**Hand-over after the customer visit: round robot vacuum cleaner**

The customer supplies a large household-appliance brand, which reopens its prices every year. The brand needs an entry-level round robot vacuum cleaner for flats with hard floors and thin rugs.

- Volume: 60,000 a year. Factory cost: €45, with 3% off expected each year.
- Rigid body at most 370 mm across. It must pass under furniture 85 mm above the floor. At most 2.6 kg.
- 11.1 V battery, 15 W rated power, 1.2 h per charge. Suction 1 kPa.
- At least 250 ml of dust (0.15 kg), emptied without tools.
- Cleans up to skirting boards, in orderly rows, at 0.25 m/s or faster.
- Crosses 8 mm sills. Stops before a 50 mm drop when driving forward. Turns away from furniture at a touch of 4 N or less.
- Used indoors at 5 to 40 °C, among hair and fine dust. Household safety to EN 60335-2-2. Phone control over 2.4 GHz Wi-Fi.

It must fit goods that the customer already has:

- Dock: a 38 kHz infrared beacon and two sprung contacts, 88 mm apart, 114 mm ahead of the body's centre, touching 9 mm above the floor.
- Adapter: 19 V, 0.6 A, 5.5 × 2.1 mm plug.
- Mop tank, clipped under the rear, adding 0.22 kg:
  - two pegs 9.5 mm across and 2 mm high, 139 mm apart, 59.5 mm behind the centre;
  - four hooks, 3 mm fore-and-aft by 9 mm, at 62 mm behind and 104 mm to each side, and at 103.5 mm behind and 69.5 mm to each side;
  - two 16 mm clips on the rim, 145° from the nose.

Processes and suppliers are open.

**Design reasoning**

## What the floor and the furniture demand

The loaded robot weighs 2.33 + 0.15 + 0.22 = 2.70 kg, or 26.5 N. As a safe case I put all of it on the two drive wheels, 13.2 N each. The hardest moment is the 8 mm sill. A 65 mm tyre meets its edge 21.4 mm ahead of the axle, so each wheel needs 13.2 × 0.0214 = 0.28 N m.

Power is the tightest limit. By their ratings the fan takes 8 W, the wheel motors 2 × 2 W and the brush motors 2 × 1 W. That makes 14 W and leaves 1 W for the electronics.

## Four choices that set the layout

| Question | Chosen | Weighed | Why it loses |
|---|---|---|---|
| Pick-up | Two side brushes feeding a suction mouth | Roller brush | A 4 W roller drive would halve the fan's 8 W, and adds a motor and gearbox to a €45 product |
| Finding its way | Gyroscope and wheel encoders | Laser turret | A 20 mm turret under 85 mm leaves a 65 mm body. Ten millimetres less bin costs 83 × 146 × 10 mm = 121 ml and leaves about 180 ml |
| Wheels | Sprung trailing arms | Fixed axles | The nozzle stands 7 mm above the floor. Resting on an 8 mm sill, it would lift fixed wheels clear |
| Battery | Ahead of the axle | Behind it, by the fan | The nose caster needs load. The 150 g pack, 75 mm ahead, outweighs the 50 g fan motor, 107 mm behind |

From nose to tail come the caster, the battery with the main board above it, the nozzle with the bin above it between the wheels, and the fan. The bumper makes the body 332 mm wide, and the lid's crown makes it 75 mm high.

## From skirting board to exhaust

The brushes turn toward each other, 202 mm apart, each sweeping a radius of 80 mm. They cover 362 mm and reach 15 mm beyond the bumper's sides. A V-shaped TPE scraper behind the mouth gathers what they bring in; its lip hangs 0.3 mm above the floor.

The mouth is 74 × 18 mm and narrows to a 69 × 10.5 mm duct. Air enters the bin through a silicone flap, rises through two pleated filters and passes over a partition. It then drops through a channel to the fan and leaves by slots in the rear underside.

The 56 mm impeller at 14,000 rpm has a tip speed of 41 m/s. At half of ρu² it gives 0.5 × 1.2 × 41² = 1.0 kPa, with nothing in hand.

Under its filter the bin measures 83 × 146 × 27 mm. Less the inlet duct and ribs, it holds about 300 ml.

## Torque at each axis

| Axis | Needed | Given |
|---|---|---|
| Wheel | 0.28 N m on the sill | 0.011 N m × 55.6 = 0.61 N m at stall, about 0.4 after losses |
| Side brush | 0.025 N m running | 0.006 N m × 35 = 0.21 N m at stall, about 0.13 after losses |

At 88 rpm the tyre runs at 0.30 m/s. The wheel gears rise from module 0.5 through 0.6 to 0.8 as the torque grows. At stall the last mesh carries 0.4 / 0.0136 = 29 N. On 3.8 mm of acetal that is 29 / (3.8 × 0.8 × 0.3) = 32 MPa, with a form factor of 0.3.

The 4 mm shaft runs in two sintered bushes, 8.7 mm between centres, with the tyre's middle 5.25 mm beyond the inner one. Under the weight that bush takes 13.2 × 13.95 / 8.7 = 21 N, or 1.3 MPa. At stall the last gear loads the outer one with 29 × 16.4 / 8.7 = 55 N, or 3.4 MPa.

The arm's spring pulls 10.7 N on a 27 mm lever. The axle is 48 mm from the pivot, so the tyre gets 6 N with the arm up. At the full 20 mm drop about 2 N is left. There the horn's pin works a switch that reports a lifted robot.

## Feeling edges and furniture

Three cliff sensors look down, at the nose and ahead of each wheel. Prisms turn lamp and eye inward by 22° so that their axes cross at the floor. Over a 50 mm drop the axes have parted by 2 × 50 × tan 22° = 40 mm. Driving forward with the caster trailing, each sensor leads the roller or wheel behind it by at least 37 mm, or 0.12 s. Just after reversing, the roller still points ahead, and the nose sensor leads it by only 22 mm.

The bumper floats 4 mm back and 3 mm aside on one leaf spring. A vane at 40° on each side breaks a light barrier after 1.3 / cos 40° = 1.7 mm of a head-on hit. At 0.3 m/s the remaining 2.3 mm lasts 8 ms. Stopping in it takes 0.3² / (2 × 0.0023) = 20 m/s², beyond the tyres' grip, so the bumper lands on the chassis's ribs.

## Materials and processes at 60,000 a year

A €20,000 mould adds €0.33 a piece in its first year, so nearly every shaped piece is moulded. The pinion, the brush gear, the gearcase and the cliff housing each serve several places from one mould.

| Pieces | Material | Process | What it asks of the shape |
|---|---|---|---|
| Chassis, shells, lid, bumper, nozzle, wheel gearcases, gear covers, wheel housings, fan scroll, sensor housings | ABS | Injection moulding | Draft, mostly 0.7°; slides for side openings |
| Gears, hubs, caster, impeller | Acetal | Injection moulding | Gear gates clear of thrust faces |
| Brush gearcase; lid hinge | PA6; PA6-GF30 | Injection moulding | The brush shaft runs straight in the case |
| Bin, its lid, sensor windows and covers | PC | Injection moulding | Clear or infrared-passing |
| Tyres, scraper, brush arms | TPE | Injection moulding | Tyres keyed to the hubs by 15 lugs |
| Wheel shaft, caster stem | Steel C10C | Cold heading | One head, small steps |
| Wheel spring | Spring steel | Coiling | Two hooks |
| Bumper spring; clamp strip; charging pads | Steel 301; steel 304; nickel-plated DC01 | Stamping | Flat blanks, simple bends |
| Seals, battery pad; flap; meshes | Foam; silicone; nylon gauze | Die cutting | Flat outlines |
| Circuit boards | FR4 | Etching and populating | Flat outlines |

Motors, pack, filters, switches, light barriers, speaker and screws are bought.

## Power and wiring

Three 18650 cells give 11.1 V × 2.0 Ah = 22.2 Wh. A 3 A fuse at the pack's socket protects both the main switch's circuit and the charger. Dock pads and adapter socket each feed the charger through a diode.

Looms plug into the main board, all but the button's at its edges. The wheel looms have slack for the arms' 25° swing, and moulded forks hold the side and rear looms. Plugs that fit each other's sockets have the same job and pins. The button's lead is a loop, so it can be plugged in with the top lifted.

## Building it and opening it again

1. Fit pads, switch, sockets, speaker, cliff sensors, caster and nozzle to the chassis.
2. Add wheel modules, housings and springs, then brush drives, fan, rim sensors and main board.
3. Lower the finished top, with bin and lid, and drive eight screws from below.
4. Slide the bumper on from the front and close it with two strips and six screws.
5. Fit battery and cover, then click on the brushes.

The user lifts out the bin and pulls off the brushes by hand. The battery is behind two screws. To reach the electronics, the bumper must come off first.

## Check against the brief

- **Across, 370 mm:** met, 332 mm.
- **Height, 85 mm:** met, 75 mm.
- **Mass, 2.6 kg:** met, 2.33 kg without dust and tank.
- **15 W:** to be tested; only 1 W is left for the electronics, whose 3.3 V rail can draw 3.3 × 0.4 = 1.3 W. The board must be held to 1 W.
- **1.2 h:** to be tested. 22.2 / 15 = 1.48 h with a new pack; 1.2 h uses 81% of it.
- **1 kPa:** to be tested, no margin; if it falls short, the impeller must grow.
- **Dust, 250 ml without tools:** met by volume, about 300 ml; to be tested is whether the flap still opens with dust piled above the inlet.
- **Skirting boards and orderly rows:** to be tested.
- **0.25 m/s:** to be tested. It runs at 0.30 m/s on hard floor with a charged pack, and slower on rugs and as the pack runs down. If that is below 0.25 m/s, the wheel motors need a faster winding.
- **8 mm sill:** not met as drawn. With a charged pack the torque suffices, but the tyre needs grip of 21.4 / 24.5 = 0.87, the 26 mm caster roller must be pushed up the edge, and several things hang lower than the sill, among them the brush hubs at 1.6 mm, the domes round them at 5.5 mm, the scraper's screw heads at 5.7 mm and the nozzle at 7 mm. With the roller on the sill, the outer screw heads stand at 5.7 + 8 × 27 / 117 = 7.5 mm and strike it before the tyres do: they must be sunk, and the tyres enlarged if they slip.
- **50 mm drop:** to be tested; just after reversing, the robot must creep until its caster has swung round.
- **4 N touch:** to be tested; the leaf spring alone pushes back with less than 1 N when the light barrier trips head-on. Landing at 0.3 m/s exceeds 4 N, so the robot must slow when its infrared eyes see furniture.
- **Dock, adapter and tank:** interface sizes met: pads 88 mm apart, 114 mm ahead, 9 mm up; socket 5.5 × 2.1 mm; for the tank, 10 mm holes, 4 × 10 mm slots and 17 mm catches. Docking to be tested.
- **EN 60335-2-2, Wi-Fi, 5 to 40 °C:** to be tested; the radio, like the gyroscope, is left to the main board's circuit, which is not drawn.
- **60,000 a year:** the processes suit it.
- **€45:** not costed, nor is the 3% off each year; the parts must be priced. No roller, no turret, brushed wheel and brush motors and shared moulds serve it.

Still open: nothing senses furniture behind the robot, so the customer must say whether the 4 N holds in reverse, which would need a rear bumper. And a lapped joint is the wheel gearcase's only seal against dust; if hair or dust gets in on test, it needs a gasket.

Nothing senses edges behind it either, and that I don't accept: backing over a stair, up to 2.7 kg could fall on someone below. So the control program, not in the model yet, must let it reverse only along the track it has just driven forward or, if set on the dock by hand, a short way straight off it, and the manual must warn the user to keep the dock well away from stairs. Before release, reversing along the track must be tested toward a stair edge on hard floor and on a rug, where slipping wheels falsify the track. If it can go over, it needs cliff sensors at the rear.

design.py (build123d, millimetres) builds the pieces and their assembly, and ends with product, the parts list, where each made piece names the folder of its shop programs. Its other words: bodies: what moves as one, the first standing still; joins: how the copies of a body hold; joints: a tree, each at 0 in the pose drawn; stops: copies that meet at the end of a range; couples: gears, screws, belts and cables; followers: pushed along until they touch; rolls: how it runs on the floor; springs: their two ends; cables: drawn only; order: each copy with the way it comes from, and how far; show: about six seconds of the product at work; along: threaded on before the wire is fixed; bends: pressed aside as the other moves; limbs: a latch, tab or flap that bends as part of its piece; yearly: how many are made in a year; spec: the ratings, loads, sizes and flows of such a product; drives: what moves each axis; tools: tool points with their payload. Part 1 of 4:

FILE: design.py
"""Round robot vacuum cleaner with two side brushes and a suction mouth. The nose points to -x, the right side is +y."""

import functools
import math

from build123d import *


ADD, CUT, KEEP = Mode.ADD, Mode.SUBTRACT, Mode.INTERSECT
WALL, FLOOR, PANEL_WALL, RIB = 2.5, 3, 2.8, 1.4
DRAFT = 0.7  # degrees
DRILL_POINT = 0.3  # of its diameter, at 118 degrees
BIG, BIG_PILOT, BIG_CLEAR, BIG_BOSS = 2.9, 2.3, 3.3, 6  # tapping screw ST 2.9
SMALL, SMALL_PILOT, SMALL_CLEAR, SMALL_BOSS = 2.2, 1.7, 2.5, 4.6  # tapping screw ST 2.2
TINY, TINY_PILOT = 1.7, 1.3  # tapping screw for the wheel-drop switches

# Body: heights above the floor, and radii
BELLY, LEDGE, SEAM, LIP, CHANNEL, DECK, HEIGHT = 10, 25, 53, 55, 68, 70, 75
FLATS = [(0, 131), (-35, 111)]  # centre x and radius of the two flats of the underside
RISE = 0.5  # slope of the underside beyond them
KEEL_X, KEEL_R = 1.5, 149
FRONT_R, REAR_R, REAR_FOOT_R, REAR_X = 158.5, 163, 160.5, 13.5
RIM_R, RIM_TOP, RIM_EDGE = 153.5, 73.5, 71.5
DISC_R, DISC_EDGE, DECK_R = 144, 73, 139.5
BODY_SCREWS, POST_TOP = [(-121.5, 71), (10, 147.5), (131.5, 73.5)], 46
SOCKET, SOCKET_TOP = (59.5, 69.5), 17  # sockets for the water tank
TANK_SLOTS = [(62, 104), (103.5, 69.5)]
GATE_MARKS, GATE_SEAT, GATE_TRIM = [(-133, 45), (-133, -45), (44, 114), (44, -114), (123, 0)], 10.5, 3  # five pin gates, trimmed below the face by a drill, whose point leaves a cone
POCKET_X, POCKETS = -60, [(4, 98.2, 103.8, 12), (6.6, 128, 140, 20)]  # behind each brush: length, from and to y, roof
TANK_CATCH = 145  # degrees from the nose, as all angles round the rim
GRILLE_Y, GRILLE_PITCH, GRILLE_W, GRILLE_SLOTS = 34, 6.5, 4.2, 5
SPEAKER_AT, SPEAKER_D, SPEAKER_Z = (85, 108.5), 20, 28.5
PORT_ANGLE, PORT_R, PORT_Z, PORT_WALL = 114.5, 158, 38, 1.9  # recess for switch and socket
ROCKER_T, JACK_T = -7.5, 9
FORK_X, FORK_Y, FORK_GAP, FORK_Z = (10, 31), 85.5, 3.6, (27, 40)  # forks that hold the rear looms

# Top
SEAM_X, SEAM_GAP = -59, 0.8
BUTTON_D, BUTTON_TOP = 38, 74.6
BUTTON_SEAT, BUTTON_SCREW_Y, TACT_H, BUTTON_TRAVEL = 58.7, 24.5, 4.3, 0.4  # the switch clicks at 0.25
PLUNGER_Z, BUTTON_FOOT_GAP = 2.7, 1.3  # pressed at its rim, the cap tilts and clicks the switch before a foot lands
HINGE_X, HINGE_Y, HINGE_Z, HINGE_W, HINGE_PIN, LID_OPEN = -69, 43, 68, 14, 4, 100
HINGE_SCREW, HINGE_FOOT, HINGE_T, NECK_R, TAIL_L, TAIL_STOP = (26, 4), 65, 4, 12.4, 18, 4
PANEL_SCREWS, PANEL_FOOT = [(-122, 28), (-72, 72)], 63.5
MAGNET_X, MAGNET_D, MAGNET_H = 130, 6, 3  # the pair pulls 5 N
NOTCH_W, NOTCH_R, NOTCH_FLOOR = 30, 159, 62  # the finger notch reaches under the lid's edge

# Bumper
BUMPER_R, BUMPER_WALL, BUMPER_END, BUMPER_TRAVEL = 166, 2.5, 4, 4
STRIP_Z, STRIP_TOP, STRIP_SCREW_R, STRIP_SCREWS, STRIP_BOSS_TOP = 16, 19.2, 162.3, (8, 52, 88), 24.6
WINDOW_Z, WINDOW_H, FRONT_WINDOW_L, SIDE_WINDOW_L, SIDE_WINDOW_X = 44, 16, 238, 60, -47
BEAD_W, BEAD_H, STRIP_MARKS, SCALLOP_ANGLE, SCALLOP_R, SIDE_NOTCH, SIDE_NOTCH_R = 1.2, 0.8, (28, 71), 51, 156, (61, 84.6), 160.7
LAP_X, LAP_L, LAP_W, LAP_T = -163.9, 6, 2, 1.2  # the left strip's tongue lies in the right strip
LUG_ANGLE, SIDE_TRAVEL, BUMPER_YAW = 32, 3, 0.95  # the lugs let a hit on the flank push the bumper aside and back
BUMP_STOPS = [(20, BUMPER_TRAVEL * math.cos(math.radians(20))), (58, 3.4), (86, SIDE_TRAVEL)]  # angle and gap
LEAF_T, LEAF_W, LEAF_Z, LEAF_ROOT, LEAF_ARM, LEAF_SET, LEAF_BEND_R = 0.3, 4.5, 30.5, 7, 27.5, 1.5, 1.2
LEAF_SCREW_X, LEAF_SEAT, LEAF_STEM = -140, 42, 8
BUMP_ANGLE, BUMP_R, BUMP_W, BUMP_Z = 40, 146.1, 20, 35  # a light barrier on each side, and its board
BARRIER_L, BARRIER_W, BARRIER_H, BARRIER_GAP, BARRIER_DEPTH, BEAM_H = 13, 6, 10.7, 5, 7.5, 8.2  # ITR9608
VANE_TRIP, VANE_T, VANE_Z, VANE_SIDES = 1.3, 1.6, 32.9, (-5.6, 1.4)  # the vane breaks the beam after 1.7 head on, and has 2.3 to spare

# Sensors and boards
CLIFF_ANGLES, CLIFF_R, CLIFF_L, CLIFF_W, CLIFF_EYE, CLIFF_BOARD_Z = (0, 77.5, -77.5), 152, 28.6, 9.4, 6.5, 29.5
PANE_Y, PANE_L, PANE_W, PANE_T, PRISM_D, PRISM_ANGLE = 7.8, 10.4, 7, 1.2, 5.8, 36  # the prisms toe both axes in by 22 degrees, to cross at the floor
IR_ANGLES, IR_R, IR_W, IR_H, IR_EYE = (13, -13, 77.5, -77.5), 149.6, 30, 14, 7.2
SHADE_W, SHADE_H, SHADE_L, SHADE_T = 20.6, 7.6, 6.8, 1  # the eye hood
THIN_BOARD, BOARD_T = 1.2, 1.6
BOARD_X, BOARD_L, BOARD_W, BOARD_Z = -75, 64, 124, 43
BOARD_SCREWS, BOARD_RESTS = [(-86, 45), (-56, 45)], [(-89, 0), (-53, 0)]
PAD_AT, PAD, PAD_R, PAD_T, PLINTH, PAD_TAB, PAD_TAB_L = (-114, 44), 20, 3, 0.5, 0.5, 4, 6.2
BLADE_W, BLADE_L = 2.8, 10  # tab 2.8 x 0.5 to DIN 46244, for a push-on receptacle

# Battery
COVER_X0, COVER_X1, COVER_Y, COVER_T, COVER_NOTCH = -97, -33.7, 71, 2, (-41.5, 50)
COVER_SCREW, COVER_SEAT, COVER_TAB_Y = (-39, 56), 14.2, 30
BAY_X, BAY_L, BAY_W, BAY_TOP = -71, 37.4, 133.6, 32.6
PLUG_AT, PLUG_HOLE, PLUG_Z = (-59, 63.5), (10, 5.4), (29, 41.5)  # the battery unplugs inside its bay
CELL_D, CELL_L = 18.6, 66  # sleeved 18650
BATTERY_PAD = (30, 120, 3)  # length, width and corner

# Nozzle and air path
NOZZLE = [(-33, 72), (-25, 96), (22.5, 96)]
NOZZLE_TOP, CREASE_X, CREASE_Z = 17, -10, 7
NOZZLE_SCREWS, NOZZLE_VENT = [(-15, 87), (14, 52)], (10, 32)
MOUTH_X, MOUTH_L, MOUTH_W = -17.5, 74, 18
INLET_X, OUTLET_X, DUCT_L, DUCT_W = -14.2, 57.5, 69, 10.5
SCRAPER_X, SCRAPER_HALF, WING, SWEEP, SCRAPER_SEAT, SCRAPER_T, CLAMP_T, CLAMP_W = -2, 37, 39, 32, 9.5, 1.2, 0.8, 7.2
LIP_Z, LIP_R = 0.3, 5  # the scraper's lower edge, and its round ends
SEAL_Z, SEAL_T, SEAL_W = 25, 3, 4  # soft EPDM foam, squeezed by a third at about 5 kPa
BIN_X0, BIN_X1, BIN_Y, BIN_R, BIN_FLOOR, BIN_RIM, BIN_LID, BIN_WALL = -35.5, 68, 75, 8, 27, 67, 69, 2
BIN_X = (BIN_X0 + BIN_X1) / 2
PARTITION_X, TRAY_Z, FILTER_TOP, CHIMNEY_TOP, FLAP_PEG = 50.3, 56, 65, 43, (-24.5, 22)
FILTER_X, FILTER_L, FILTER_W, FILTER_R, MESH_T, TRAY_T = 8.1, 78.4, 141, 4, 0.5, 1.5
ELEMENT_W, GRIP_L, GRIP_W, GRIP_GAP, GRIP_WALL = 52, 27, 31, 3.2, 1.5  # two filter elements, and between them two finger cups in the bin's lid
KEY_Y, KEY_W, KEY_OUT, KEY_FOOT, LEAD_IN = 50, 2.4, 2.5, 33, 1.2  # two ribs let the bin in one way round only
FAN_X, FAN_FLOOR, FAN_TOP, FAN_WALL, IMPELLER_D, EYE_D, BLADES = 111, 21.5, 36.5, 1.8, 56, 26, 9
VOLUTE = [(-40, 30), (5, 31.2), (50, 32.6), (105, 34.2), (160, 36), (215, 38.2), (270, 41)]  # angle, radius
FAN_SCREWS = [(19.5, 30), (-26.5, 28), (-31.5, -26.5), (14, -44)]
FAN_MOUNTS, EAR_T, GROMMET_F = [(2, 45), (-28, -45), (2, -52)], 1.5, 1.8

# Caster
CASTER_X, CASTER_WELL, CASTER_ROOF, STEM_D, STEM_TOP = -121.5, 47, 34.2, 4, 44
TRAIL, ROLLER_D, ROLLER_END_D, ROLLER_W, AXLE_D, AXLE_L = 8, 26, 22, 21, 3, 28
JAW_T, JAW_W, JAW_ROOT, JAW_SLOT = 3, 1.8, 19, 1.3  # the roller pulls out of four sprung jaws with about 20 N

# Wheel modules. In a module x runs from the pivot to the axle, and z outboard from the motor's face.
TYRE_D, TYRE_W, TYRE_Y, TREAD, BLOCKS, HUB_D, TYRE_BORE = 65, 18.5, 100.5, 1.2, 30, 58, 56.6
LUGS, LUG_L, LUG_W, LUG_H = 15, 5, 8, 1  # they key the tyre to its hub, round and across
PIVOT_X, PIVOT_Z, CASE_Y, DROP = -44, 36, 120, 25
STAGES = [(0.5, 11, 45), (0.6, 11, 44), (0.8, 10, 34)]  # module, teeth of pinion and wheel
SHIFT, BACKLASH = 0.35, 0.1
FIRST_U, SECOND_U, ARM = (sum(m * (a + b) / 2 for m, a, b in STAGES[:k]) for k in (1, 2, 3))
TILT = math.degrees(math.asin((PIVOT_Z - TYRE_D / 2) / ARM))
AXLE_X = PIVOT_X + ARM * math.cos(math.radians(TILT))
LOBES = [(0, 14.6), (FIRST_U, 14.1), (SECOND_U, 16.1), (ARM, 16.7)]
CASE_SCREWS, CASE_BOSS = [(20, 14.4), (39, 16.2)], 7
CASE_WALL, CASE_PLATE, CASE_JOINT, CASE_W = 2, 1.8, 6.5, 15.4
LAYERS = [(2.6, 5.6), (6.1, 9.1), (9.5, 13.3)]  # the three gear wheels
SLEEVE_R, SLEEVE_L, TRUNNION_D, PIN_D, PIN_L, SHAFT_D = 14.4, 26, 7, 2, 14, 4
WELL = [(-59.3, 98.8), (39.5, 98.8), (39.5, 122), (27, 122), (27, 138.4), (-39.3, 138.4), (-39.3, 130), (-59.3, 130)]
WHEEL_OPENING = [(-38.3, 99.2), (34.5, 99.2), (34.5, 120.2), (17.6, 120.2), (17.6, 138), (-38.3, 138)]
HOOD_ROOF, HOOD_WALL, HOOD_SCREWS = 53, 1.8, [(-66.5, 124), (34.5, 129.5), (-4, 91.5)]
HORN_X0, HORN_X1, SPRING_X0, SPRING_X1, SPRING_Y, SPRING_Z = -50, -42, -39.5, 21, 128, 63
SPRING_D, SPRING_WIRE, SPRING_COILS, SPRING_FREE = 6.5, 0.8, 38, 42.5  # pulls 10.7 N, which is 6 N at the tyre
STRIKER, STRIKER_D, STRIKER_L = (-3.5, 21.6), 3, 5  # the horn's pin, from the pivot; it works the switch in the last 3.5 of the wheel's drop
HOOD_FORK, HOOD_FORK_GAP = (-56.5, 106), 4  # holds the side looms
EYE_R, EYE_HOLE, EYE_T = 1.8, 1.6, 3  # the eyes for its hooks
MOTOR_SCREW_R, MOTOR_SHAFT = 8.5, 2
WHEEL_MOTOR, BRUSH_MOTOR, FAN_MOTOR = (24.4, 30.8), (32, 19.5), (28, 20)  # can diameter and length
SWITCH_PITCH, SWITCH_T, SWITCH_HINGE, SWITCH_REACH, SWITCH_LIFT, SWITCH_PRESSED = 6.5, 5.8, (-5.4, 5.3), 10.8, 12.5, 10

# Side brushes. In a drive the origin is the brush's axis.
BRUSH_AT, DOME_R, DOME_Z, CUP_D, CUP_TOP = (-89, 101), 39.5, 5.5, 24, 15
BRUSH_HUB_D, BRUSH_ARM_R, BRUSH_R, STUB = 22, 40, 80, 10
SLEEVE_AT, BRUSH_DROOP, BRUSH_BOW = (32.5, 3.4), 8, 90  # the arms bow down to their sleeves; free, the bristles end 4 below the floor
BRUSH_TURNS = (148, 173)
BRUSH_STAGE = (0.5, 11, 36)  # three times
BRUSH_CD = BRUSH_STAGE[0] * (BRUSH_STAGE[1] + BRUSH_STAGE[2]) / 2
IDLERS = [(BRUSH_CD, BRUSH_CD), (BRUSH_CD, 0)]
BRUSH_MOTOR_AT, BRUSH_MOTOR_TURN = (BRUSH_CD * (1 - math.sqrt(0.5)),) * 2, -58
BOX_AT, BOX_R, BOX_FLOOR, BOX_RIM, BOX_WALL, BOX_EAR = (BRUSH_CD / 2, BRUSH_CD / 2), 20.2, 24, 39.5, 1.7, 24.2
BRUSH_LAYERS = (33.6, 30.1, 26.6)  # undersides of the three gear wheels
GEAR_W = 3
GEAR_GATE, GATE_WELL, GATE_SINK = (3.3, 0), 2.6, 0.6  # pin gates lie beside the thrust faces, or sunk in a well


def sin(angle):
    return math.sin(math.radians(angle))


def cos(angle):
    return math.cos(math.radians(angle))


def polar(r, angle):
    return r * cos(angle), r * sin(angle)


def both(*points):
    """The points and their mirror images on the left side."""
    return [(x, side * y) for x, y in points for side in (1, -1)]


def on_rim(angle, r=0, z=0, along=0):
    """A place so many degrees from the nose toward the right: x points outward, y along the rim."""
    return Rot(0, 0, 180 - angle) * Pos(r, along, z)


def spot(place, x=0, y=0, z=0):
    return tuple((place * Pos(x, y, z)).position)


def outline(points, corner=0):
    with BuildSketch() as sketch:
        Polygon(*(points if sum(a[0] * b[1] - a[1] * b[0] for a, b in zip(points, [*points[1:], points[0]])) > 0 else points[::-1]), align=None)
        if corner:
            fillet(sketch.vertices(), corner)
    return sketch.sketch


def oblong(length, width, places=((0, 0),), corner=0):
    with BuildSketch() as sketch:
        with Locations(*places):
            RectangleRounded(length, width, corner) if corner else Rectangle(length, width)
    return sketch.sketch


def span(x0, x1, y0, y1, corner=0):
    return oblong(abs(x1 - x0), abs(y1 - y0), [((x0 + x1) / 2, (y0 + y1) / 2)], corner)


def slot(length, width, at=(0, 0), turn=90):
    with BuildSketch() as sketch:
        with Locations(at):
            SlotOverall(length, width, rotation=turn)
    return sketch.sketch


def discs(d, places=((0, 0),)):
    with BuildSketch() as sketch:
        with Locations(*places):
            Circle(d / 2)
    return sketch.sketch


def widened(sketch, by):
    with BuildSketch() as wider:
        add(sketch)
        offset(amount=by, kind=Kind.INTERSECTION)
    return wider.sketch


def whole(half):
    """A right half's corners, closed by their mirror images."""
    return [*half, *[(x, -y) for x, y in reversed(half)]]


def drafted(sketch, root, tip, draft=DRAFT):
    """Solids from the sketch at height root to height tip, narrowing by the draft."""
    solids = [Solid.extrude_taper(face, (0, 0, abs(tip - root)), draft) for face in sketch.faces()]
    return [Pos(0, 0, root) * (solid if solid.center().Z * (tip - root) > 0 else solid.mirror(Plane.XY)) for solid in solids]


def block(sketch, root, tip, mode=ADD, draft=DRAFT, places=(Location(),)):
    """Feature: a drafted extrusion or pocket, at each place."""
    solids = drafted(sketch, root, tip, draft) if draft else [Solid.extrude(Pos(0, 0, root) * face, (0, 0, tip - root)) for face in sketch.faces()]
    add([place * solid for place in places for solid in solids], mode=mode)


def posts(d, places, root, tip, mode=ADD, draft=DRAFT):
    """Feature: round bosses or cored holes, d across at the tip."""
    high, foot = abs(tip - root), Plane((0, 0, min(root, tip)))
    radii = (d / 2 + high * math.tan(math.radians(draft)), d / 2)[::1 if tip > root else -1]
    solid = Solid.make_cone(*radii, high, foot) if draft else Solid.make_cylinder(d / 2, high, foot)
    add([Pos(*place[:2]) * solid for place in places], mode=mode)


def holes(d, places, z0, z1):
    posts(d, places, z0, z1, CUT, 0)


def pilots(d, places, mouth, floor):
    """Feature: cored holes for tapping screws, d across where the thread bites."""
    posts(d - 2 * (abs(floor - mouth) - 4) * math.tan(math.radians(0.55)), places, mouth, floor, CUT, 0.55)


def turned(profile, mode=ADD, places=((0, 0),)):
    """Feature: a profile of (radius, z) revolved about upright axes."""
    solid = Solid.revolve(Plane.XZ * outline(profile).face(), 360, Axis.Z)
    add([Pos(*place[:2]) * solid for place in places], mode=mode)


def across(sketch, y0, y1, mode=ADD, places=(Location(),)):
    """Feature: a sketch in x and z, extruded from y0 to y1."""
    add([place * Solid.extrude(Pos(0, y0, 0) * (Plane.XZ * face), (0, y1 - y0, 0)) for face in sketch.faces() for place in places], mode=mode)


HERE, UP, DOWN = [(0, 0)], (0, 0, 1), (0, 0, -1)


def gear_outline(module, teeth, shift, turn=0):
    """Involute teeth of 20 degrees; with turn 0 a tooth points along x."""
    pitch = module * teeth / 2
    base, root, tip = pitch * cos(20), pitch - module * (1.25 - shift), pitch + module * (0.95 + shift)
    involute = lambda r: math.degrees(math.tan(math.acos(base / r)) - math.acos(base / r)) if r > base else 0
    thick = module * (math.pi / 2 + 2 * shift * math.tan(math.radians(20))) - BACKLASH / 2
    half = lambda r: math.degrees(thick / 2 / pitch) + involute(pitch) - involute(r)
    low = max(root, base)
    flank = [low, (low + tip) / 2, tip]
    edges = []
    for k in range(teeth):
        at = turn + 360 * k / teeth
        for side in (-1, 1):
            edges.append(Edge.make_three_point_arc(*[polar(r, at + side * half(r)) for r in flank]))
            if low > root + 0.02:
                edges.append(Edge.make_line(polar(root, at + side * half(low)), polar(low, at + side * half(low))))
        foot = root if low > root + 0.02 else low
        edges.append(Edge.make_line(polar(tip, at - half(tip)), polar(tip, at + half(tip))))
        edges.append(Edge.make_line(polar(foot, at + half(low)), polar(foot, at + 360 / teeth - half(low))))
    return Face(Wire(edges))


# ---------------------------------------------------------------- chassis

BRUSH_DRIVES = [Pos(*BRUSH_AT) * Rot(0, 0, -90), Pos(BRUSH_AT[0], -BRUSH_AT[1])]  # right, left
BOX_EARS = [(BOX_AT[0] + side * BOX_EAR * cos(45), BOX_AT[1] - side * BOX_EAR * sin(45)) for side in (1, -1)]
BOX_POSTS = [spot(drive, *ear)[:2] for drive in BRUSH_DRIVES for ear in BOX_EARS]
FAN_POSTS = [(FAN_X + x, y) for x, y in FAN_MOUNTS]
FAN_SEAT = FAN_FLOOR + EAR_T + GROMMET_F - 0.3
CLIFFS = [on_rim(angle, CLIFF_R) for angle in CLIFF_ANGLES]
EYES = [on_rim(angle) for angle in IR_ANGLES]
BUMPS = [on_rim(side * BUMP_ANGLE) for side in (1, -1)]
CARD_TOP = WINDOW_Z + IR_H / 2
CARDS = [(EYES, IR_R, IR_W, 2 * THIN_BOARD, WINDOW_Z - IR_H / 2), (BUMPS, BUMP_R, BUMP_W, THIN_BOARD, LEDGE + WALL)]  # upright boards in slots: places, radius, width, thickness, foot
BEAM_R = BUMP_R + THIN_BOARD + BEAM_H
PORT = on_rim(PORT_ANGLE, PORT_R, PORT_Z) * Rot(0, 90, 0) * Rot(0, 0, 90)  # x along the wall, z out of it
HOOD_EARS = [Pos(*at) * Rot(0, 0, turn) for at, turn in zip(HOOD_SCREWS, (0, -90, 90))]  # x points to the wall
SWITCH_HOLES = SWITCH_PEG, SWITCH_SCREW = (-SWITCH_PITCH / 2, 0), (SWITCH_PITCH / 2, 0)
PAD_SLOTS = [(x + side * (PAD / 2 + 0.6), y) for x, y in both(PAD_AT) for side in (1, -1)]
BLADE_AT = (PAD_AT[0], PAD_AT[1] + PAD / 2 + 1.5 * PAD_T)


def rear_sector(inset):
    x = REAR_X + 1.1 * inset
    return outline(whole([(x, 157), (x + 4, 168), (180, 168)]))


def rim_plan(inset):
    """The body's outline at the seam."""
    with BuildSketch() as plan:
        Circle(REAR_R - inset)
        add(rear_sector(inset), mode=KEEP)
        Circle(FRONT_R - inset)
    return plan.sketch


@functools.cache
def dome(inset):
    """The raised cone round the right brush."""
    foot, slope, inward = DOME_Z + inset * FLOOR / WALL, (BELLY - DOME_Z) / (DOME_R - 13.5), 1 - 30 / math.hypot(*BRUSH_AT)
    with BuildPart() as part:
        with BuildSketch(Plane((*BRUSH_AT, 0), (1, 0, 0), (0, -1, 0))):
            with BuildLine():
                flare = (21, foot + 7.5 * slope + 0.8)  # it rises steeply from the cup's rim
                ThreePointArc((13.5, foot), (16.5, foot + 1.45), flare)
                Polyline(flare, (DOME_R + 10.5, foot + 36.5 * slope - 0.45), (DOME_R + 10.5, LEDGE), (0, LEDGE), (0, foot), (13.5, foot))
            make_face()
        revolve(axis=Axis((*BRUSH_AT, 0), UP))
        turned([(0, 3), (43.2 - inset, 3), (53.5 - inset, 27), (0, 27)], KEEP, [(BRUSH_AT[0] * inward, BRUSH_AT[1] * inward)])
    return part.part


@functools.cache
def hull(inset=0):
    """The chassis's outer skin as one solid, or the room so far inside it."""
    floor, ledge, top = BELLY + inset * FLOOR / WALL, LEDGE + inset, SEAM + 10 * bool(inset)
    flare = (REAR_R - REAR_FOOT_R) / (SEAM - LEDGE)
    with BuildPart() as rear:
        turned([(0, ledge), (REAR_FOOT_R - inset + inset * flare, ledge), (REAR_R - inset, SEAM), *[(REAR_R - inset + 0.2, top)] * bool(inset), (0, top)])
        block(rear_sector(inset), top + 1, LEDGE - 1, KEEP)
    with BuildPart() as skin:
        for x, r in FLATS:
            turned([(0, floor), (r - inset / 4, floor), (r - inset / 4 + 16 / RISE, floor + 16), (0, floor + 16)], places=[(x, 0)])
        add([dome(inset), dome(inset).mirror(Plane.XZ)])
        posts(2 * (KEEL_R - inset) - 0.3, [(KEEL_X, 0)], 30, 3, KEEP)
        posts(2 * (FRONT_R - inset - (SEAM - ledge) * math.tan(math.radians(DRAFT))), HERE, top, ledge)
        add(rear.part)
    return skin.part


def cover_plan(play=0):
    x, y = COVER_NOTCH
    half = [(COVER_X0 - play, COVER_Y + play), (COVER_X1 + 3 * play, COVER_Y + play), (COVER_X1 + 3 * play, y - play), (x + play, y - play)]
    with BuildSketch() as plan:
        Polygon(*whole(half), align=None)
        fillet(plan.vertices().filter_by(lambda v: v.X < COVER_X1 - 1), 3)
    return plan.sketch


def nozzle_plan(more=0):
    return widened(outline(whole(NOZZLE)), more) if more else outline(whole(NOZZLE))


FAN_DUCT, FAN_DUCT_R = whole([(OUTLET_X - 7, DUCT_L / 2 + 2), (OUTLET_X + 14, DUCT_L / 2 + 2), (FAN_X + 17, 12)]), 6


def fan_duct_plan(more=0):
    """The channel from the bin's outlet to the fan's eye."""
    return outline(corners(FAN_DUCT, more), FAN_DUCT_R + more)


def corners(points, more):
    """A clockwise polygon's corners with its sides moved outward."""
    out = []
    for a, b, c in zip([points[-1], *points], points, [*points[1:], points[0]]):
        m, n = (Vector(p[1] - q[1], q[0] - p[0]).normalized() for p, q in ((a, b), (b, c)))
        shift = (m + n) * (more / (1 + m.dot(n)))
        out.append((b[0] + shift.X, b[1] + shift.Y))
    return out


def well_plan(more=0):
    return outline(corners(WELL[::-1], more))


@functools.cache
def wheel_wall():
    """The wall round the right wheel, with the lower halves of the arm's two bearings"""
    with BuildPart() as wall:
        block(well_plan(HOOD_WALL + 0.3), BELLY, PIVOT_Z, draft=0.6)
        block(span(PIVOT_X - 6, PIVOT_X + 6, 131, 134.4), BELLY, PIVOT_Z)
        posts(BIG_BOSS, HOOD_SCREWS[:2], BELLY, PIVOT_Z)
        posts(BIG_BOSS, HOOD_SCREWS[2:], NOZZLE_TOP, PIVOT_Z)
        block(span(0, 6.5, -1, 1), BELLY, PIVOT_Z, places=HOOD_EARS)
        block(well_plan(), PIVOT_Z, BELLY - 1, CUT, 0.6)
        pivot_seats()
        pilots(BIG_PILOT, HOOD_SCREWS, PIVOT_Z, NOZZLE_TOP + 2)
    return wall.part


def pivot_seats(mode=CUT):
    across(discs(2 * SLEEVE_R - 0.2, [(PIVOT_X, PIVOT_Z)]), 94, 101, mode)
    across(discs(TRUNNION_D + 0.4, [(PIVOT_X, PIVOT_Z)]), 128, 137, mode)


@functools.cache
def wall_notches():
    """Openings in the front wall for the infrared eyes, the bumper's vanes and the leaf spring"""
    with BuildPart() as notches:
        block(span(152.5, 162, -SHADE_W / 2 - 0.5, SHADE_W / 2 + 0.5), LIP + 1, WINDOW_Z - SHADE_H / 2 - 0.3, places=EYES)
        block(span(152.5, 162, 1.9 - BUMP_W / 2, BUMP_W / 2 - 1.9), LIP + 1, BUMP_Z - BARRIER_L / 2 - 0.4, places=BUMPS)
        block(span(152.5, 162, -5, 5), LIP + 1, LEAF_SEAT - 2, places=[on_rim(0)])
    return notches.part


def port_recess(more, mode):
    block(span(PORT_R - more, 170, -16.5 - more, 16.5 + more), LEDGE - 1, PORT_Z + 10 + more, mode, 0.6 * bool(more), [on_rim(PORT_ANGLE)])


def tank_catches(more, mode):
    block(span(158.4 - more, 170, -8.5 - more, 8.5 + more), LEDGE - 1, LEDGE + 8 + more, mode, places=[on_rim(side * TANK_CATCH) for side in (1, -1)])


def pockets(more):
    for length, y0, y1, roof in POCKETS:
        block(oblong(length + 2 * more, y1 - y0 + 2 * more, both((POCKET_X, (y0 + y1) / 2))), DOME_Z, roof + more)


def ribs(lines, top):
    """Feature: ribs on the floor, each from x0, y0 to x1, y1 and mirrored."""
    thick = RIB / 2 + (top - BELLY) * math.tan(math.radians(DRAFT))
    add([solid for x0, y0, x1, y1 in lines for side in (1, -1) for solid in drafted(span(x0 - thick, x1 + thick, side * (y0 - thick), side * (y1 + thick)), BELLY, top)])


def front_fittings():
    """What stands on the floor ahead of the axle"""
    with BuildPart() as fittings:
        posts(CASTER_WELL + 2 * WALL - 0.6, [(CASTER_X, 0)], BELLY, CASTER_ROOF + WALL)
        posts(STEM_D + 4.4, [(CASTER_X, 0)], CASTER_ROOF, STEM_TOP)
        posts(BIG_BOSS, [(LEAF_SCREW_X, 0)], CASTER_ROOF, LEAF_SEAT)
        block(span(COVER_X0 - 0.3, COVER_X1, -COVER_Y - 2.3, COVER_Y + 2.3, 2), BELLY - 2, COVER_SEAT, draft=2)
        block(oblong(8, 24, both((COVER_X0 + 1, COVER_Y - 9.2)), 2), BELLY - 2, COVER_SEAT, draft=2)
        block(oblong(BAY_L + 0.6 + 2 * WALL, BAY_W + 0.6 + 2 * WALL, [(BAY_X, 0)], 3.3), BELLY, BAY_TOP + WALL)
        posts(BIG_BOSS, both(*BOARD_SCREWS), BAY_TOP, BOARD_Z)
        posts(3, BOARD_RESTS, BAY_TOP, BOARD_Z)
        posts(11, both(COVER_SCREW), BELLY, COVER_SEAT + 2)
        posts(SMALL_BOSS + 0.4, both(COVER_SCREW), COVER_SEAT, COVER_SEAT + 7.5)
        block(nozzle_plan(2.5), BELLY, NOZZLE_TOP + 2)
        block(slot(DUCT_L + 16, DUCT_W + 16, (INLET_X - 1, 0)), NOZZLE_TOP, SEAL_Z, draft=2)
        posts(CUP_D + 3.8, both(BRUSH_AT), DOME_Z, CUP_TOP + 2)
        pockets(2)
        posts(BIG_BOSS - 0.2, BOX_POSTS, DOME_Z, BOX_RIM - 2)
        ribs([(-128, 20, -128, 59.5), (-142, 59.5, -96, 59.5), (-150, 29, -102, 29)], LEDGE - 3.5)
    return fittings.part


def rear_fittings():
    """What stands on the floor behind the axle"""
    with BuildPart() as fittings:
        block(fan_duct_plan(WALL + 0.1), BELLY, FAN_FLOOR - 1.9)
        block(fan_duct_plan(), FAN_FLOOR - 1.9, BELLY - 1, CUT)
        posts(14, both(SOCKET), BELLY, SOCKET_TOP)
        posts(9, FAN_POSTS, BELLY, FAN_FLOOR - GROMMET_F)
        posts(4.9, FAN_POSTS, FAN_FLOOR - GROMMET_F, FAN_SEAT)
        block(oblong(78, 2, both((112, 63.3))), BELLY, SEAM - 8, draft=0.6)  # baffles that keep the exhaust in the rear
        ribs([(31, 0, 31, 97), (44.5, 0, 44.5, 143), (70, 44, 70, 132), (99, 63.3, 99, 112), (-28, 81, 126, 81), (-28, 61, 44.5, 61), (2, 44, 70, 44), (2, 20, 44.5, 20), (44.5, 124, 84, 124)], BIN_FLOOR - 2.6)
        forks = both(*[(x, FORK_Y) for x in FORK_X])
        block(oblong(2.2, FORK_GAP + 7, forks), BELLY, FORK_Z[1], draft=0.6)
        block(oblong(3, FORK_GAP, forks), FORK_Z[1] + 1, FORK_Z[0], CUT)
        posts(SPEAKER_D + 3.4, [SPEAKER_AT], BELLY, SPEAKER_Z + 2.5)
        posts(SPEAKER_D - 3.2, [SPEAKER_AT], SPEAKER_Z + 1, BELLY - 1, CUT)
        posts(SPEAKER_D + 0.2, [SPEAKER_AT], SPEAKER_Z + 3, SPEAKER_Z, CUT)
        posts(10.4, both(*BODY_SCREWS), BELLY, POST_TOP)
    return fittings.part


def rim_fittings():
    """Seats for the sensors round the front wall"""
    with BuildPart() as fittings:
        for places, r, wide, thick, foot in CARDS:
            block(oblong(FRONT_R - r + 1, 3.4, both(((FRONT_R + r - 3) / 2, wide / 2 + 0.4))), BELLY, CARD_TOP, draft=0.6, places=places)
            block(oblong(thick + 0.6, wide + 0.8, [(r + thick / 2, 0)]), CARD_TOP + 1, foot, CUT, 0.55, places)
        block(span(-7.2, 8, -CLIFF_L / 2 - 2.4, CLIFF_L / 2 + 2.4), BELLY, LEDGE + WALL, places=CLIFFS)
        posts(SMALL_BOSS, [spot(cliff) for cliff in CLIFFS], LEDGE, CLIFF_BOARD_Z)
        block(oblong(6, 1.4, both((1.5, 13.9))), LEDGE, CLIFF_BOARD_Z + THIN_BOARD, places=CLIFFS)
        block(span(150, 163, -0.9, 0.9), BELLY, SEAM - 6, places=[on_rim(side * angle) for angle in (54, 64, 102, 128, 138, 162, 174) for side in (1, -1)])  # gussets
    return fittings.part


@functools.cache
def floor_openings():
    """The wheels' openings, the two exhaust grilles and the slots."""
    with BuildPart() as grille:
        block(oblong(50, GRILLE_W, both(*[(130, GRILLE_Y + k * GRILLE_PITCH) for k in range(GRILLE_SLOTS)])), BELLY - 1, LEDGE - 2)
        turned([(FLATS[0][1] + 0.3, BELLY - 2), (KEEL_R - 1.5, BELLY - 2), (KEEL_R - 1.8, LEDGE), (FLATS[0][1] + 0.6, LEDGE)], KEEP)
        for side in (1, -1):  # the slanted bar across the innermost slot
            block(outline([(128.6, side * 37), (134.6, side * 31), (137.6, side * 31), (131.6, side * 37)]), LEDGE, BELLY - 2, CUT)
    with BuildPart() as openings:
        for side in (1, -1):
            block(outline([(x, side * y) for x, y in WHEEL_OPENING]), LEDGE - 3, DOME_Z)
        block(oblong(4, 10, both(*TANK_SLOTS)), BELLY - 1, BELLY + 4, draft=0)
        block(slot(DUCT_L, DUCT_W, (INLET_X, 0)), SEAL_Z - 3, SEAL_Z + 1, draft=0)
        block(oblong(1.2, PAD_TAB + 0.6, PAD_SLOTS) + oblong(BLADE_W + 0.6, 1.2, both((BLADE_AT[0], PAD_AT[1] + PAD / 2 + 0.6))), BELLY - 1, BELLY + FLOOR + 1, draft=0)
        block(oblong(4.7, 11, both((COVER_X0 + 2.05, COVER_TAB_Y))), BELLY + 1, COVER_SEAT + 1, draft=0)
        block(oblong(*PLUG_HOLE, [PLUG_AT]), BAY_TOP - 1, BAY_TOP + 3, draft=0)
        add(grille.part)
    return openings.part


def port_holes():
    """Cut-outs for the rocker switch and the M8 charging socket"""
    with BuildPart() as cut_outs:
        block(oblong(13.5, 8.5, [(ROCKER_T, 0)]), -4, 1, draft=0, places=[PORT])
        block(discs(8.2, [(JACK_T, 0)]), -4, 1, draft=0, places=[PORT])
    return cut_outs.part


def make_chassis():
    with BuildPart() as room:
        add(hull(WALL))
        posts(2 * BOX_R + 0.1, [spot(drive, *BOX_AT) for drive in BRUSH_DRIVES], LEDGE + 4, BOX_FLOOR - 0.4)  # clears the brush drives
        port_recess(PORT_WALL + 0.05, CUT)
        tank_catches(2, CUT)
        add([front_fittings(), rear_fittings(), rim_fittings(), wheel_wall(), wheel_wall().mirror(Plane.XZ)], mode=CUT)
    with BuildPart() as wells:  # all that is sunk into the underside
        posts(6.8, both(*BODY_SCREWS), DOME_Z, POST_TOP - WALL)
        posts(10, both(SOCKET), DOME_Z, SOCKET_TOP - 2)
        posts(CASTER_WELL - 0.6, [(CASTER_X, 0)], DOME_Z, CASTER_ROOF)
        posts(CUP_D, both(BRUSH_AT), DOME_Z - 1, CUP_TOP)
        block(cover_plan(0.3), DOME_Z, BELLY + COVER_T)
        block(oblong(BAY_L + 0.6, BAY_W + 0.6, [(BAY_X, 0)], 0.8), BELLY, BAY_TOP)
        posts(7.6, both(COVER_SCREW), BELLY, COVER_SEAT)
        block(nozzle_plan(0.4), BELLY - 1, NOZZLE_TOP)
        block(slot(DUCT_L + 12, DUCT_W + 12, (INLET_X - 1, 0)), NOZZLE_TOP - 1, SEAL_Z - 2, draft=2)
        block(span(-5.3, 8, -CLIFF_L / 2 - 0.5, CLIFF_L / 2 + 0.5), BELLY - 1, LEDGE, places=CLIFFS)
        pockets(0)
        turned([(0, BELLY - 1), (2.7, BELLY - 1), (1.8, GATE_SEAT), (GATE_TRIM / 2, GATE_SEAT), (0, GATE_SEAT + DRILL_POINT * GATE_TRIM)], places=GATE_MARKS)
        port_recess(0, ADD)
        tank_catches(0, ADD)
    bores = [  # diameter, places, from, to
        (1.4, [(SPEAKER_AT[0] + 2.75 * i, SPEAKER_AT[1] + 2.75 * j) for i in range(-2, 3) for j in range(-2, 3) if abs(i) + abs(j) < 3], BELLY, LEDGE),
        (BIG_CLEAR, both(*BODY_SCREWS), POST_TOP - 3, POST_TOP + 1),
        (BIG_CLEAR, both(SOCKET), SOCKET_TOP - 3, SOCKET_TOP + 1),
        (STUB + 4.5, both(BRUSH_AT), CUP_TOP - 1, CUP_TOP + 3),
        (SMALL_CLEAR, both(*NOZZLE_SCREWS), NOZZLE_TOP - 1, NOZZLE_TOP + 2.1),
        (SMALL_CLEAR, [spot(cliff) for cliff in CLIFFS], LEDGE - 1, CLIFF_BOARD_Z + 1),
        (4.4, [spot(cliff, 0, side * CLIFF_EYE) for cliff in CLIFFS for side in (1, -1)], LEDGE - 1, LEDGE + 3),
        (3, both(NOZZLE_VENT), NOZZLE_TOP - 1, NOZZLE_TOP + 2.1),
        (SMALL_PILOT, both(COVER_SCREW), COVER_SEAT - 1, COVER_SEAT + 6.2)]
    with BuildPart() as chassis:
        add(hull())
        block(rim_plan(1.2), SEAM - 1, LIP, draft=0)
        block(oblong(PAD + 3, PAD + 3, both(PAD_AT), 4), BELLY + 1, BELLY - PLINTH, draft=10)
        for angle, gap in BUMP_STOPS:  # the bumper lands on these ribs
            block(span(FRONT_R - 1.5, bumper_r(SEAM) - BUMPER_WALL - gap, -1.2, 1.2), SEAM, LEDGE, places=[on_rim(side * angle) for side in (1, -1)])
        add(room.part, mode=CUT)
        add([wells.part, wall_notches()], mode=CUT)
        add([floor_openings(), port_holes()], mode=CUT)
        add([Solid.make_cylinder(d / 2, z1 - z0, Plane((*at[:2], z0))) for d, places, z0, z1 in bores for at in places], mode=CUT)
        posts(STEM_D + 0.2, [(CASTER_X, 0)], CASTER_ROOF, STEM_TOP, CUT, 0.55)
        pilots(BIG_PILOT, both(*BOARD_SCREWS), BOARD_Z, BAY_TOP + 1.7)
        pilots(BIG_PILOT, [(LEAF_SCREW_X, 0)], LEAF_SEAT, CASTER_ROOF + 1)
        pilots(BIG_PILOT, BOX_POSTS, BOX_RIM - 2, BELLY + 7)
        pilots(BIG_PILOT, FAN_POSTS, FAN_SEAT, BELLY + FLOOR)
    return chassis.part


def make_battery_cover():
    with BuildPart() as cover:
        block(cover_plan(), BELLY + COVER_T, DOME_Z)
        add(hull(), mode=KEEP)
        posts(7.2, both(COVER_SCREW), BELLY + 1, COVER_SEAT)
        posts(4.9, both(COVER_SCREW), BELLY - 1, COVER_SEAT - 1.6, CUT)
        holes(SMALL_CLEAR, both(COVER_SCREW), BELLY, COVER_SEAT)
        top = BELLY + FLOOR + 0.1  # two tabs hook over the chassis's floor
        tab = outline([(COVER_X0, BELLY + 1), (COVER_X0 + 1.8, BELLY + 1), (COVER_X0 + 1.8, top + 1.4), (COVER_X0 - 2, top + 1.4), (COVER_X0 - 2, top), (COVER_X0, top)])
        across(tab, -5, 5, places=[Pos(0, side * COVER_TAB_Y) for side in (1, -1)])
    return cover.part


def make_battery_pad():
    with BuildPart() as pad:
        block(oblong(*BATTERY_PAD[:2], corner=BATTERY_PAD[2]), 0, SEAL_T, draft=0)
    return pad.part


def make_charging_pad(set_over=True):
    """Two tabs pass through the floor and are bent over inside; the third stays upright, and the lead is pushed on to it."""
    bend, rise = (90, PAD_T), PLINTH + FLOOR - 2 * PAD_T
    steps = [1, bend, rise, bend, PAD_TAB_L - rise - 0.75 * math.pi * PAD_T] if set_over else [1, bend, PAD_TAB_L]
    with BuildPart() as pad:
        block(oblong(PAD, PAD, corner=PAD_R), 0, PAD_T, draft=0)
        across(strip_section(PAD_T, (PAD / 2 - 1, PAD_T / 2), 0, steps), -PAD_TAB / 2, PAD_TAB / 2, places=[Rot(0, 0, turn) for turn in (0, 180)])
        across(strip_section(PAD_T, (PAD / 2 - 1, PAD_T / 2), 0, [1, bend, BLADE_L]), -BLADE_W / 2, BLADE_W / 2, places=[Rot(0, 0, 90)])
    return pad.part


def strip_section(thick, start, heading, steps):
    """The edge view of a bent strip, along its middle: lengths, and bends as (degrees to the left, inside radius)."""
    at, edges = Vector(*start), []
    aside = lambda p, angle, by: p + Vector(*polar(by, angle + 90))
    ends = [Edge.make_line(aside(at, heading, thick / 2), aside(at, heading, -thick / 2))]
    for step in steps:
        if isinstance(step, tuple):
            r = math.copysign(step[1] + thick / 2, step[0])
            centre = aside(at, heading, r)
            edges += [Edge.make_three_point_arc(*[aside(centre, heading + step[0] * k / 2, by - r) for k in range(3)]) for by in (thick / 2, -thick / 2)]
            heading += step[0]
            at = aside(centre, heading, -r)
        else:
            to = at + Vector(*polar(step, heading))
            edges += [Edge.make_line(aside(at, heading, by), aside(to, heading, by)) for by in (thick / 2, -thick / 2)]
            at = to
    return Face(Wire([*ends, *edges, Edge.make_line(aside(at, heading, thick / 2), aside(at, heading, -thick / 2))]))


def make_cliff_housing():
    """Two black chambers, so that no light passes straight from the lamp to the eye."""
    floor = STRIP_Z + PANE_T + 0.9
    with BuildPart() as housing:
        block(oblong(CLIFF_W, CLIFF_L, corner=0.8), LEDGE, STRIP_Z)
        block(oblong(CLIFF_W - 2.4, CLIFF_L / 2 - 1.8, both((0, CLIFF_L / 4 - 0.3))), LEDGE, floor, CUT)
        posts(SMALL_BOSS - 0.4, HERE, STRIP_Z + 1, LEDGE)
        block(oblong(PANE_W + 0.1, PANE_L + 0.1, both((0, PANE_Y)), 0.5), STRIP_Z, STRIP_Z + PANE_T, CUT, 0)
        block(oblong(PANE_W - 1, PANE_L - 1, both((0, PANE_Y))), STRIP_Z, floor, CUT, 0)
        pilots(SMALL_PILOT, HERE, LEDGE, STRIP_Z + 1.1)
    return housing.part


def make_cliff_cover():
    """A clear pane with a round prism, whose thick side lies toward the housing's middle."""
    top = STRIP_Z + PANE_T
    with BuildPart() as cover:
        posts(PRISM_D - 0.1, [(0, CLIFF_EYE)], top, top + PRISM_D)
        split(bisect_by=Plane((0, CLIFF_EYE + PRISM_D / 2, top + 0.3), z_dir=(0, sin(PRISM_ANGLE), cos(PRISM_ANGLE))), keep=Keep.BOTTOM)
        block(oblong(PANE_W, PANE_L, [(0, PANE_Y)], 0.5), STRIP_Z, top, draft=0)
        turned([(PRISM_D / 2, STRIP_Z - 1), (PRISM_D / 2 + 0.4, STRIP_Z - 1), (PRISM_D / 2 + 0.3, STRIP_Z + 0.2), (PRISM_D / 2 + 0.05, STRIP_Z + 0.2)], CUT, [(0, CLIFF_EYE)])
    return cover.part


def make_eye_hood():
    """A black tube each for lamp, dock receiver and eye. It lies on its board, and its ears slide into the same slots"""
    room = SHADE_H - 2 * SHADE_T
    with BuildPart() as hood:
        block(oblong(SHADE_W + 0.2, SHADE_H + 0.2, corner=1), 0, SHADE_L)
        block(oblong((IR_W - SHADE_W) / 2 + 0.5, IR_H, [(side * ((IR_W + SHADE_W) / 4 - 0.25), 0) for side in (1, -1)], 1), 0, THIN_BOARD, draft=0)
        tube = SHADE_W - 2 * (IR_EYE + SHADE_T)
        block(oblong(tube, room, [(side * IR_EYE, 0) for side in (1, -1)], 0.5) + oblong(2 * (IR_EYE - SHADE_T) - tube, room, corner=0.5), 0, SHADE_L, CUT)
    return hood.part


# ---------------------------------------------------------------- top shell, panel, lid and button

HINGES = [Pos(HINGE_X, side * HINGE_Y, HINGE_Z) for side in (1, -1)]
HINGE_SCREWS = [spot(hinge, *at)[:2] for hinge in HINGES for at in both(HINGE_SCREW)]
BUTTON_SCREWS = both((SEAM_X, BUTTON_SCREW_Y))


def bin_plan(more=0):
    return span(BIN_X0 - more, BIN_X1 + more, -BIN_Y - more, BIN_Y + more, BIN_R + more)


def top_recesses(more, mode):
    """What is sunk into the deck, or with more the walls round it"""
    block(bin_plan(0.5 + 1.25 * more), DECK + 1, BIN_FLOOR - more, mode)
    block(oblong(2 * (KEY_OUT + 0.8 + more), KEY_W + 1.6 + 2 * more, both((BIN_X1, KEY_Y))), DECK + 1, KEY_FOOT - 1 - more, mode)
    block(oblong(44 + 2 * more, 2 * (BIN_Y + 17 + more), [(BIN_X, 0)], 8 + more), DECK + 1, 52 - more, mode, 2)  # room for fingers
    for rear, deep in ((BIN_X0 - 2.6 - HINGE_X, NECK_R + HINGE_T - 0.1), (TAIL_STOP + 0.26, TAIL_L + 0.8)):  # the step between these stops the hinge's tail
        block(span(-TAIL_L - 1.2 - more, rear + more, -HINGE_W / 2 - 0.7 - more, HINGE_W / 2 + 0.7 + more), DECK + 1 - HINGE_Z, -deep - 0.9 * more, mode, places=HINGES)
    posts(6.4 + 2 * more, both(*PANEL_SCREWS), DECK + 1, PANEL_FOOT - more, mode)
    posts(MAGNET_D + 4.4 + 2 * more, [(MAGNET_X, 0)], DECK + 1, CHANNEL - more, mode)
    posts(MAGNET_D + 0.1 + 2 * more, [(MAGNET_X, 0)], DECK, CHANNEL - MAGNET_H - 0.7 * more, mode)
    block(span(DECK_R + 0.2 - 1.5 * more, NOTCH_R + 1.5 * more, -NOTCH_W / 2 - more, NOTCH_W / 2 + more, 1), HEIGHT, NOTCH_FLOOR - more, mode, 3)

def top_skin(inset):
    foot = SEAM + 0.4 - 5 * bool(inset)
    with BuildPart() as rear:
        crest = RIM_R + 0.6 + inset
        turned([(RIM_R - 6, foot), (REAR_R - inset, foot), (REAR_R - 0.6 - inset, RIM_EDGE - 0.5 - 0.6 * inset), (REAR_R - 1.1 - inset, RIM_EDGE - 0.8 * inset), (crest, RIM_TOP - 1.2 * inset), (crest - 0.6, CHANNEL - inset - 0.5), (RIM_R - 6, CHANNEL - inset - 0.5)])
        block(rear_sector(inset), foot - 1, HEIGHT, KEEP)
    with BuildPart() as skin:
        turned([(0, foot), (FRONT_R - inset, foot), (FRONT_R - 0.3 - inset, CHANNEL - 0.6 - inset), (FRONT_R - 1.5 - inset, CHANNEL - inset), (DECK_R + 0.3 - inset, CHANNEL - inset), (DECK_R - inset, DECK - 0.9 * inset), (0, DECK - 0.9 * inset)])
        add(rear.part)
    return skin.part


def make_top_shell():
    under = DECK - 0.9 * WALL
    with BuildPart() as room:
        add(top_skin(WALL))
        block(rim_plan(1.05), SEAM - 2, LIP, draft=0)
        posts(2 * FRONT_R - 8, HERE, SEAM, 0)
        top_recesses(2, CUT)
        posts(BIG_BOSS + 0.4, both(*BODY_SCREWS), DECK, POST_TOP, CUT)
        posts(BIG_BOSS + 0.4, both(SOCKET), BIN_FLOOR - 0.1, SOCKET_TOP, CUT)
        posts(SMALL_BOSS, BUTTON_SCREWS, DECK, BUTTON_SEAT, CUT)
        block(oblong(HINGE_PIN + 5, HINGE_W + 12), 2, -HINGE_PIN / 2 - 2.2, CUT, places=HINGES)
        for places, r, wide, thick, _ in CARDS:  # fingers that keep the upright boards down
            block(oblong(5, 1.6, both((r + thick / 2 - 0.5, wide / 2 - 2.7))), CHANNEL, CARD_TOP + 0.4, CUT, places=places)
        for angle in (0, 40, -40, 110, -110, 135, -135, 163, -163):  # ribs
            block(span(112, 157, -0.8, 0.8), DECK, CHANNEL - 4.4, CUT, places=[on_rim(angle)])
        for x, length in ((-96, 130), (-112, 170), (84, 230), (100, 200), (116, 160)):
            block(oblong(1.6, length, [(x, 0)]), DECK, CHANNEL - 4.4, CUT)
    with BuildPart() as shell:
        add(top_skin(0))
        posts(BUTTON_D + 3.2, [(SEAM_X, 0)], DECK - 1, DECK + 1.2)
        with BuildSketch() as lug:  # the bumper's lip comes to rest against two lugs
            add(span(150, 160, -5, 5))
            Circle(RIM_R + 3.8, mode=KEEP)
            Circle(RIM_R + 1.6, mode=CUT)
        block(lug.sketch, CHANNEL - 1, CHANNEL + 1.6, draft=0, places=[on_rim(side * LUG_ANGLE) for side in (1, -1)])
        posts(2 * FRONT_R - 8.4, HERE, under, SOCKET_TOP, draft=0)
        add(room.part, mode=CUT)
        top_recesses(0, CUT)
        block(bin_plan(0.5 + LEAD_IN + 0.2), DECK + 0.2, DECK - LEAD_IN - 0.2, CUT, 45)
        across(slot(12, HINGE_PIN + 0.3, (0, 6 - HINGE_PIN / 2 - 0.15)), -HINGE_W / 2 - 4.4, HINGE_W / 2 + 4.4, CUT, HINGES)
        for x in (INLET_X, OUTLET_X):
            block(slot(DUCT_L + 2 * SEAL_W + 1, DUCT_W + 2 * SEAL_W + 1, (x, 0)), BIN_FLOOR - 3, BIN_FLOOR + 1, CUT, 0)
        posts(BUTTON_D + 0.5, [(SEAM_X, 0)], HEIGHT, under - 0.1, CUT)
        holes(BIG_CLEAR, both(*PANEL_SCREWS), PANEL_FOOT - 3, PANEL_FOOT + 1)
        pilots(BIG_PILOT, both(*BODY_SCREWS), POST_TOP, CHANNEL - WALL)
        pilots(BIG_PILOT, both(SOCKET), SOCKET_TOP, BIN_FLOOR - 1.4)
        pilots(SMALL_PILOT, BUTTON_SCREWS, BUTTON_SEAT, under)
    return shell.part


def crown(r):
    return HEIGHT - (HEIGHT - DISC_EDGE) * (r / DISC_R) ** 2


@functools.cache
def crowned(r, under, foot=CHANNEL):
    """The slightly domed disc out to r, its top so far under the robot's."""
    with BuildPart() as solid:
        with BuildSketch(Plane.XZ):
            with BuildLine():
                ThreePointArc(*[(x, crown(x) - under) for x in (0, r / 2, r - 0.5)])
                Polyline((r - 0.5, crown(r - 0.5) - under), (r - 0.1, crown(r) - under - 0.4), (r, foot), (0, foot), (0, HEIGHT - under))
            make_face()
        revolve(axis=Axis.Z)
    return solid.part


def make_front_panel():
    with BuildPart() as room:
        add(crowned(DISC_R - WALL, PANEL_WALL, PANEL_FOOT - 1))
        posts(BIG_BOSS - 0.2, both(*PANEL_SCREWS), HEIGHT, PANEL_FOOT, CUT)
        block(oblong(3.6, 3, both((0, HINGE_W / 2 + 2.6))), 6, HINGE_PIN / 2 + 0.2, CUT, places=HINGES)  # these close the hinge's cradles
        block(oblong(1.3, 150, [(-98, 0)]), HEIGHT, DECK, CUT)
    with BuildPart() as panel:
        add(crowned(DISC_R, 0))
        posts(2 * 132, HERE, CHANNEL + 1, PANEL_FOOT, draft=0)
        add(room.part, mode=CUT)
        block(span(SEAM_X - SEAM_GAP / 2, 160, -160, 160), PANEL_FOOT - 1, HEIGHT + 1, CUT, 0)
        holes(BUTTON_D + 0.7, [(SEAM_X, 0)], CHANNEL, HEIGHT + 1)
        pilots(BIG_PILOT, both(*PANEL_SCREWS), PANEL_FOOT, DECK + 1.6)
    return panel.part


def make_lid():
    edge = SEAM_X + SEAM_GAP / 2
    with BuildPart() as room:
        add(crowned(DISC_R - WALL, PANEL_WALL, HINGE_FOOT - 1))
        posts(SMALL_BOSS, HINGE_SCREWS, HEIGHT, HINGE_FOOT, CUT)
        for seat in (oblong(HINGE_SCREW[0] - NECK_R - 2, 1.6, both(((HINGE_SCREW[0] + NECK_R + 2) / 2, HINGE_SCREW[1]))), oblong(1.6, HINGE_W, [(NECK_R + 1.6, 0)])):  # the hinge's foot bears on these ribs
            block(seat, HEIGHT - HINGE_Z, HINGE_FOOT - HINGE_Z, CUT, places=HINGES)
        posts(MAGNET_D + 3, [(MAGNET_X, 0)], HEIGHT, CHANNEL + 0.2, CUT)
        block(oblong(80, 1.3, both((BIN_X, 20), (BIN_X, 60))), HEIGHT, BIN_LID + BIN_WALL, CUT)  # ribs that press the bin on its seals
        block(oblong(1.3, 180, [(88, 0)]), HEIGHT, DECK + 0.3, CUT)
    with BuildPart() as relief:  # lets the edge rise past the panel's
        add(crowned(DISC_R + 3, 0.95, HINGE_FOOT - 1))
        block(span(-160, edge + 1, -160, 160), HINGE_FOOT - 2, HEIGHT, KEEP, 0)
    with BuildPart() as lid:
        add(crowned(DISC_R, 0))
        posts(2 * 100, HERE, CHANNEL + 1, HINGE_FOOT, draft=0)
        add(room.part, mode=CUT)
        block(span(-160, edge, -160, 160), HINGE_FOOT - 1, HEIGHT + 1, CUT, 0)
        add(relief.part, mode=CUT)
        posts(BUTTON_D + 0.8, [(SEAM_X, 0)], DECK, HEIGHT, CUT, 18)
        pilots(SMALL_PILOT, HINGE_SCREWS, HINGE_FOOT, DECK + 1.6)
        holes(MAGNET_D + 0.1, [(MAGNET_X, 0)], CHANNEL, CHANNEL + 0.2 + MAGNET_H)
    return lid.part


def hinge_slots(mode):
    foot, (x, y) = HINGE_FOOT - HINGE_Z, HINGE_SCREW
    across(slot(12, SMALL_CLEAR, (x, y + 6 - SMALL_CLEAR / 2)) + slot(12, SMALL_CLEAR, (x, SMALL_CLEAR / 2 - 6 - y)), foot - HINGE_T - 1, foot + 1, mode)


HINGE_END = HINGE_SCREW[0] + 3.4


def make_lid_hinge():
    """A gooseneck with two pins, and a tail that stops the open lid; z is its axis, y points up"""
    outer, foot = NECK_R + HINGE_T, HINGE_FOOT - HINGE_Z
    with BuildSketch() as side:
        Circle(outer)
        Circle(NECK_R, mode=CUT)
        Polygon((0, 0), polar(30, -LID_OPEN), (30, -30), (30, foot), (10, foot), align=None, mode=KEEP)
        with Locations(Rot(0, 0, -LID_OPEN)):
            Rectangle(outer - 0.2, HINGE_T, align=(Align.MIN, Align.CENTER))
            Polygon((-2, 0), (0.4, -TAIL_L), (TAIL_STOP, -TAIL_L), (TAIL_STOP, 2.5 - TAIL_L), (1.9, 0), align=None)
        Circle(HINGE_PIN / 2 + 0.2)
        fillet(side.vertices().sort_by_distance(polar(NECK_R, 10 - LID_OPEN))[0], 1.2)
        add(span(NECK_R + 0.2, HINGE_END, foot - HINGE_T, foot))
    with BuildPart() as hinge:
        for way in (1, -1):
            block(side.sketch, 0, way * HINGE_W / 2)
            posts(HINGE_PIN, HERE, 0, way * (HINGE_W / 2 + 4), draft=0)
        hinge_slots(CUT)
    return hinge.part


BUTTON_FLANGE = DECK - 0.9 * WALL - 0.4  # free of the deck, so that the switch is never held down
BUTTON_BOARD_Z = BUTTON_SEAT - BOARD_T


def make_button():
    r, under = BUTTON_D / 2, BUTTON_FLANGE
    with BuildPart() as button:
        turned([(0, BUTTON_TOP), (r - 0.7, BUTTON_TOP - 0.1), (r - 0.1, BUTTON_TOP - 0.6), (r, under), (r + 1.4, under), (r + 1.4, under - 1.4), (r - 1.6, under - 1.4), (r - 1.8, BUTTON_TOP - 2), (0, BUTTON_TOP - 2)])
        posts(3, HERE, BUTTON_TOP - 1, BUTTON_SEAT + TACT_H)
        for turn in (0, 90):
            block(oblong(1.2, 12), BUTTON_TOP - 1, under, places=[Rot(0, 0, turn)])
        posts(2.2, both(polar(r - 0.2, 65), polar(r - 0.2, 115)), under - 1, BUTTON_SEAT + BUTTON_FOOT_GAP)  # a hard push at the rim lands on these feet, beside the board's screws
    return button.part


# ---------------------------------------------------------------- bumper

STRIP_HOLES = [spot(on_rim(side * angle, STRIP_SCREW_R))[:2] for angle in STRIP_SCREWS for side in (1, -1)]
FRONT_WINDOW = Plane((0, 0, WINDOW_Z), (0, -1, 0), (-1, 0, 0)).location
SIDE_WINDOWS = [Plane((SIDE_WINDOW_X, 0, WINDOW_Z), (-side, 0, 0), (0, side, 0)).location for side in (1, -1)]


def bumper_r(z):
    return BUMPER_R - (z - STRIP_TOP) * math.tan(math.radians(DRAFT))


def bumper_layer(deep, shallow, mode):
    """The layer between two depths under the bumper's face."""
    turned([(bumper_r(z) - depth, z) for z, depth in ((20, deep), (20, shallow), (66, shallow), (66, deep))], mode)


@functools.cache
def window_patch(place, length, more, deep, shallow):
    with BuildPart() as patch:
        block(slot(length + 2 * more, WINDOW_H + 2 * more, turn=0), 90, 170, draft=0, places=[[FRONT_WINDOW, *SIDE_WINDOWS][place]])
        bumper_layer(deep, shallow, KEEP)
    return patch.part
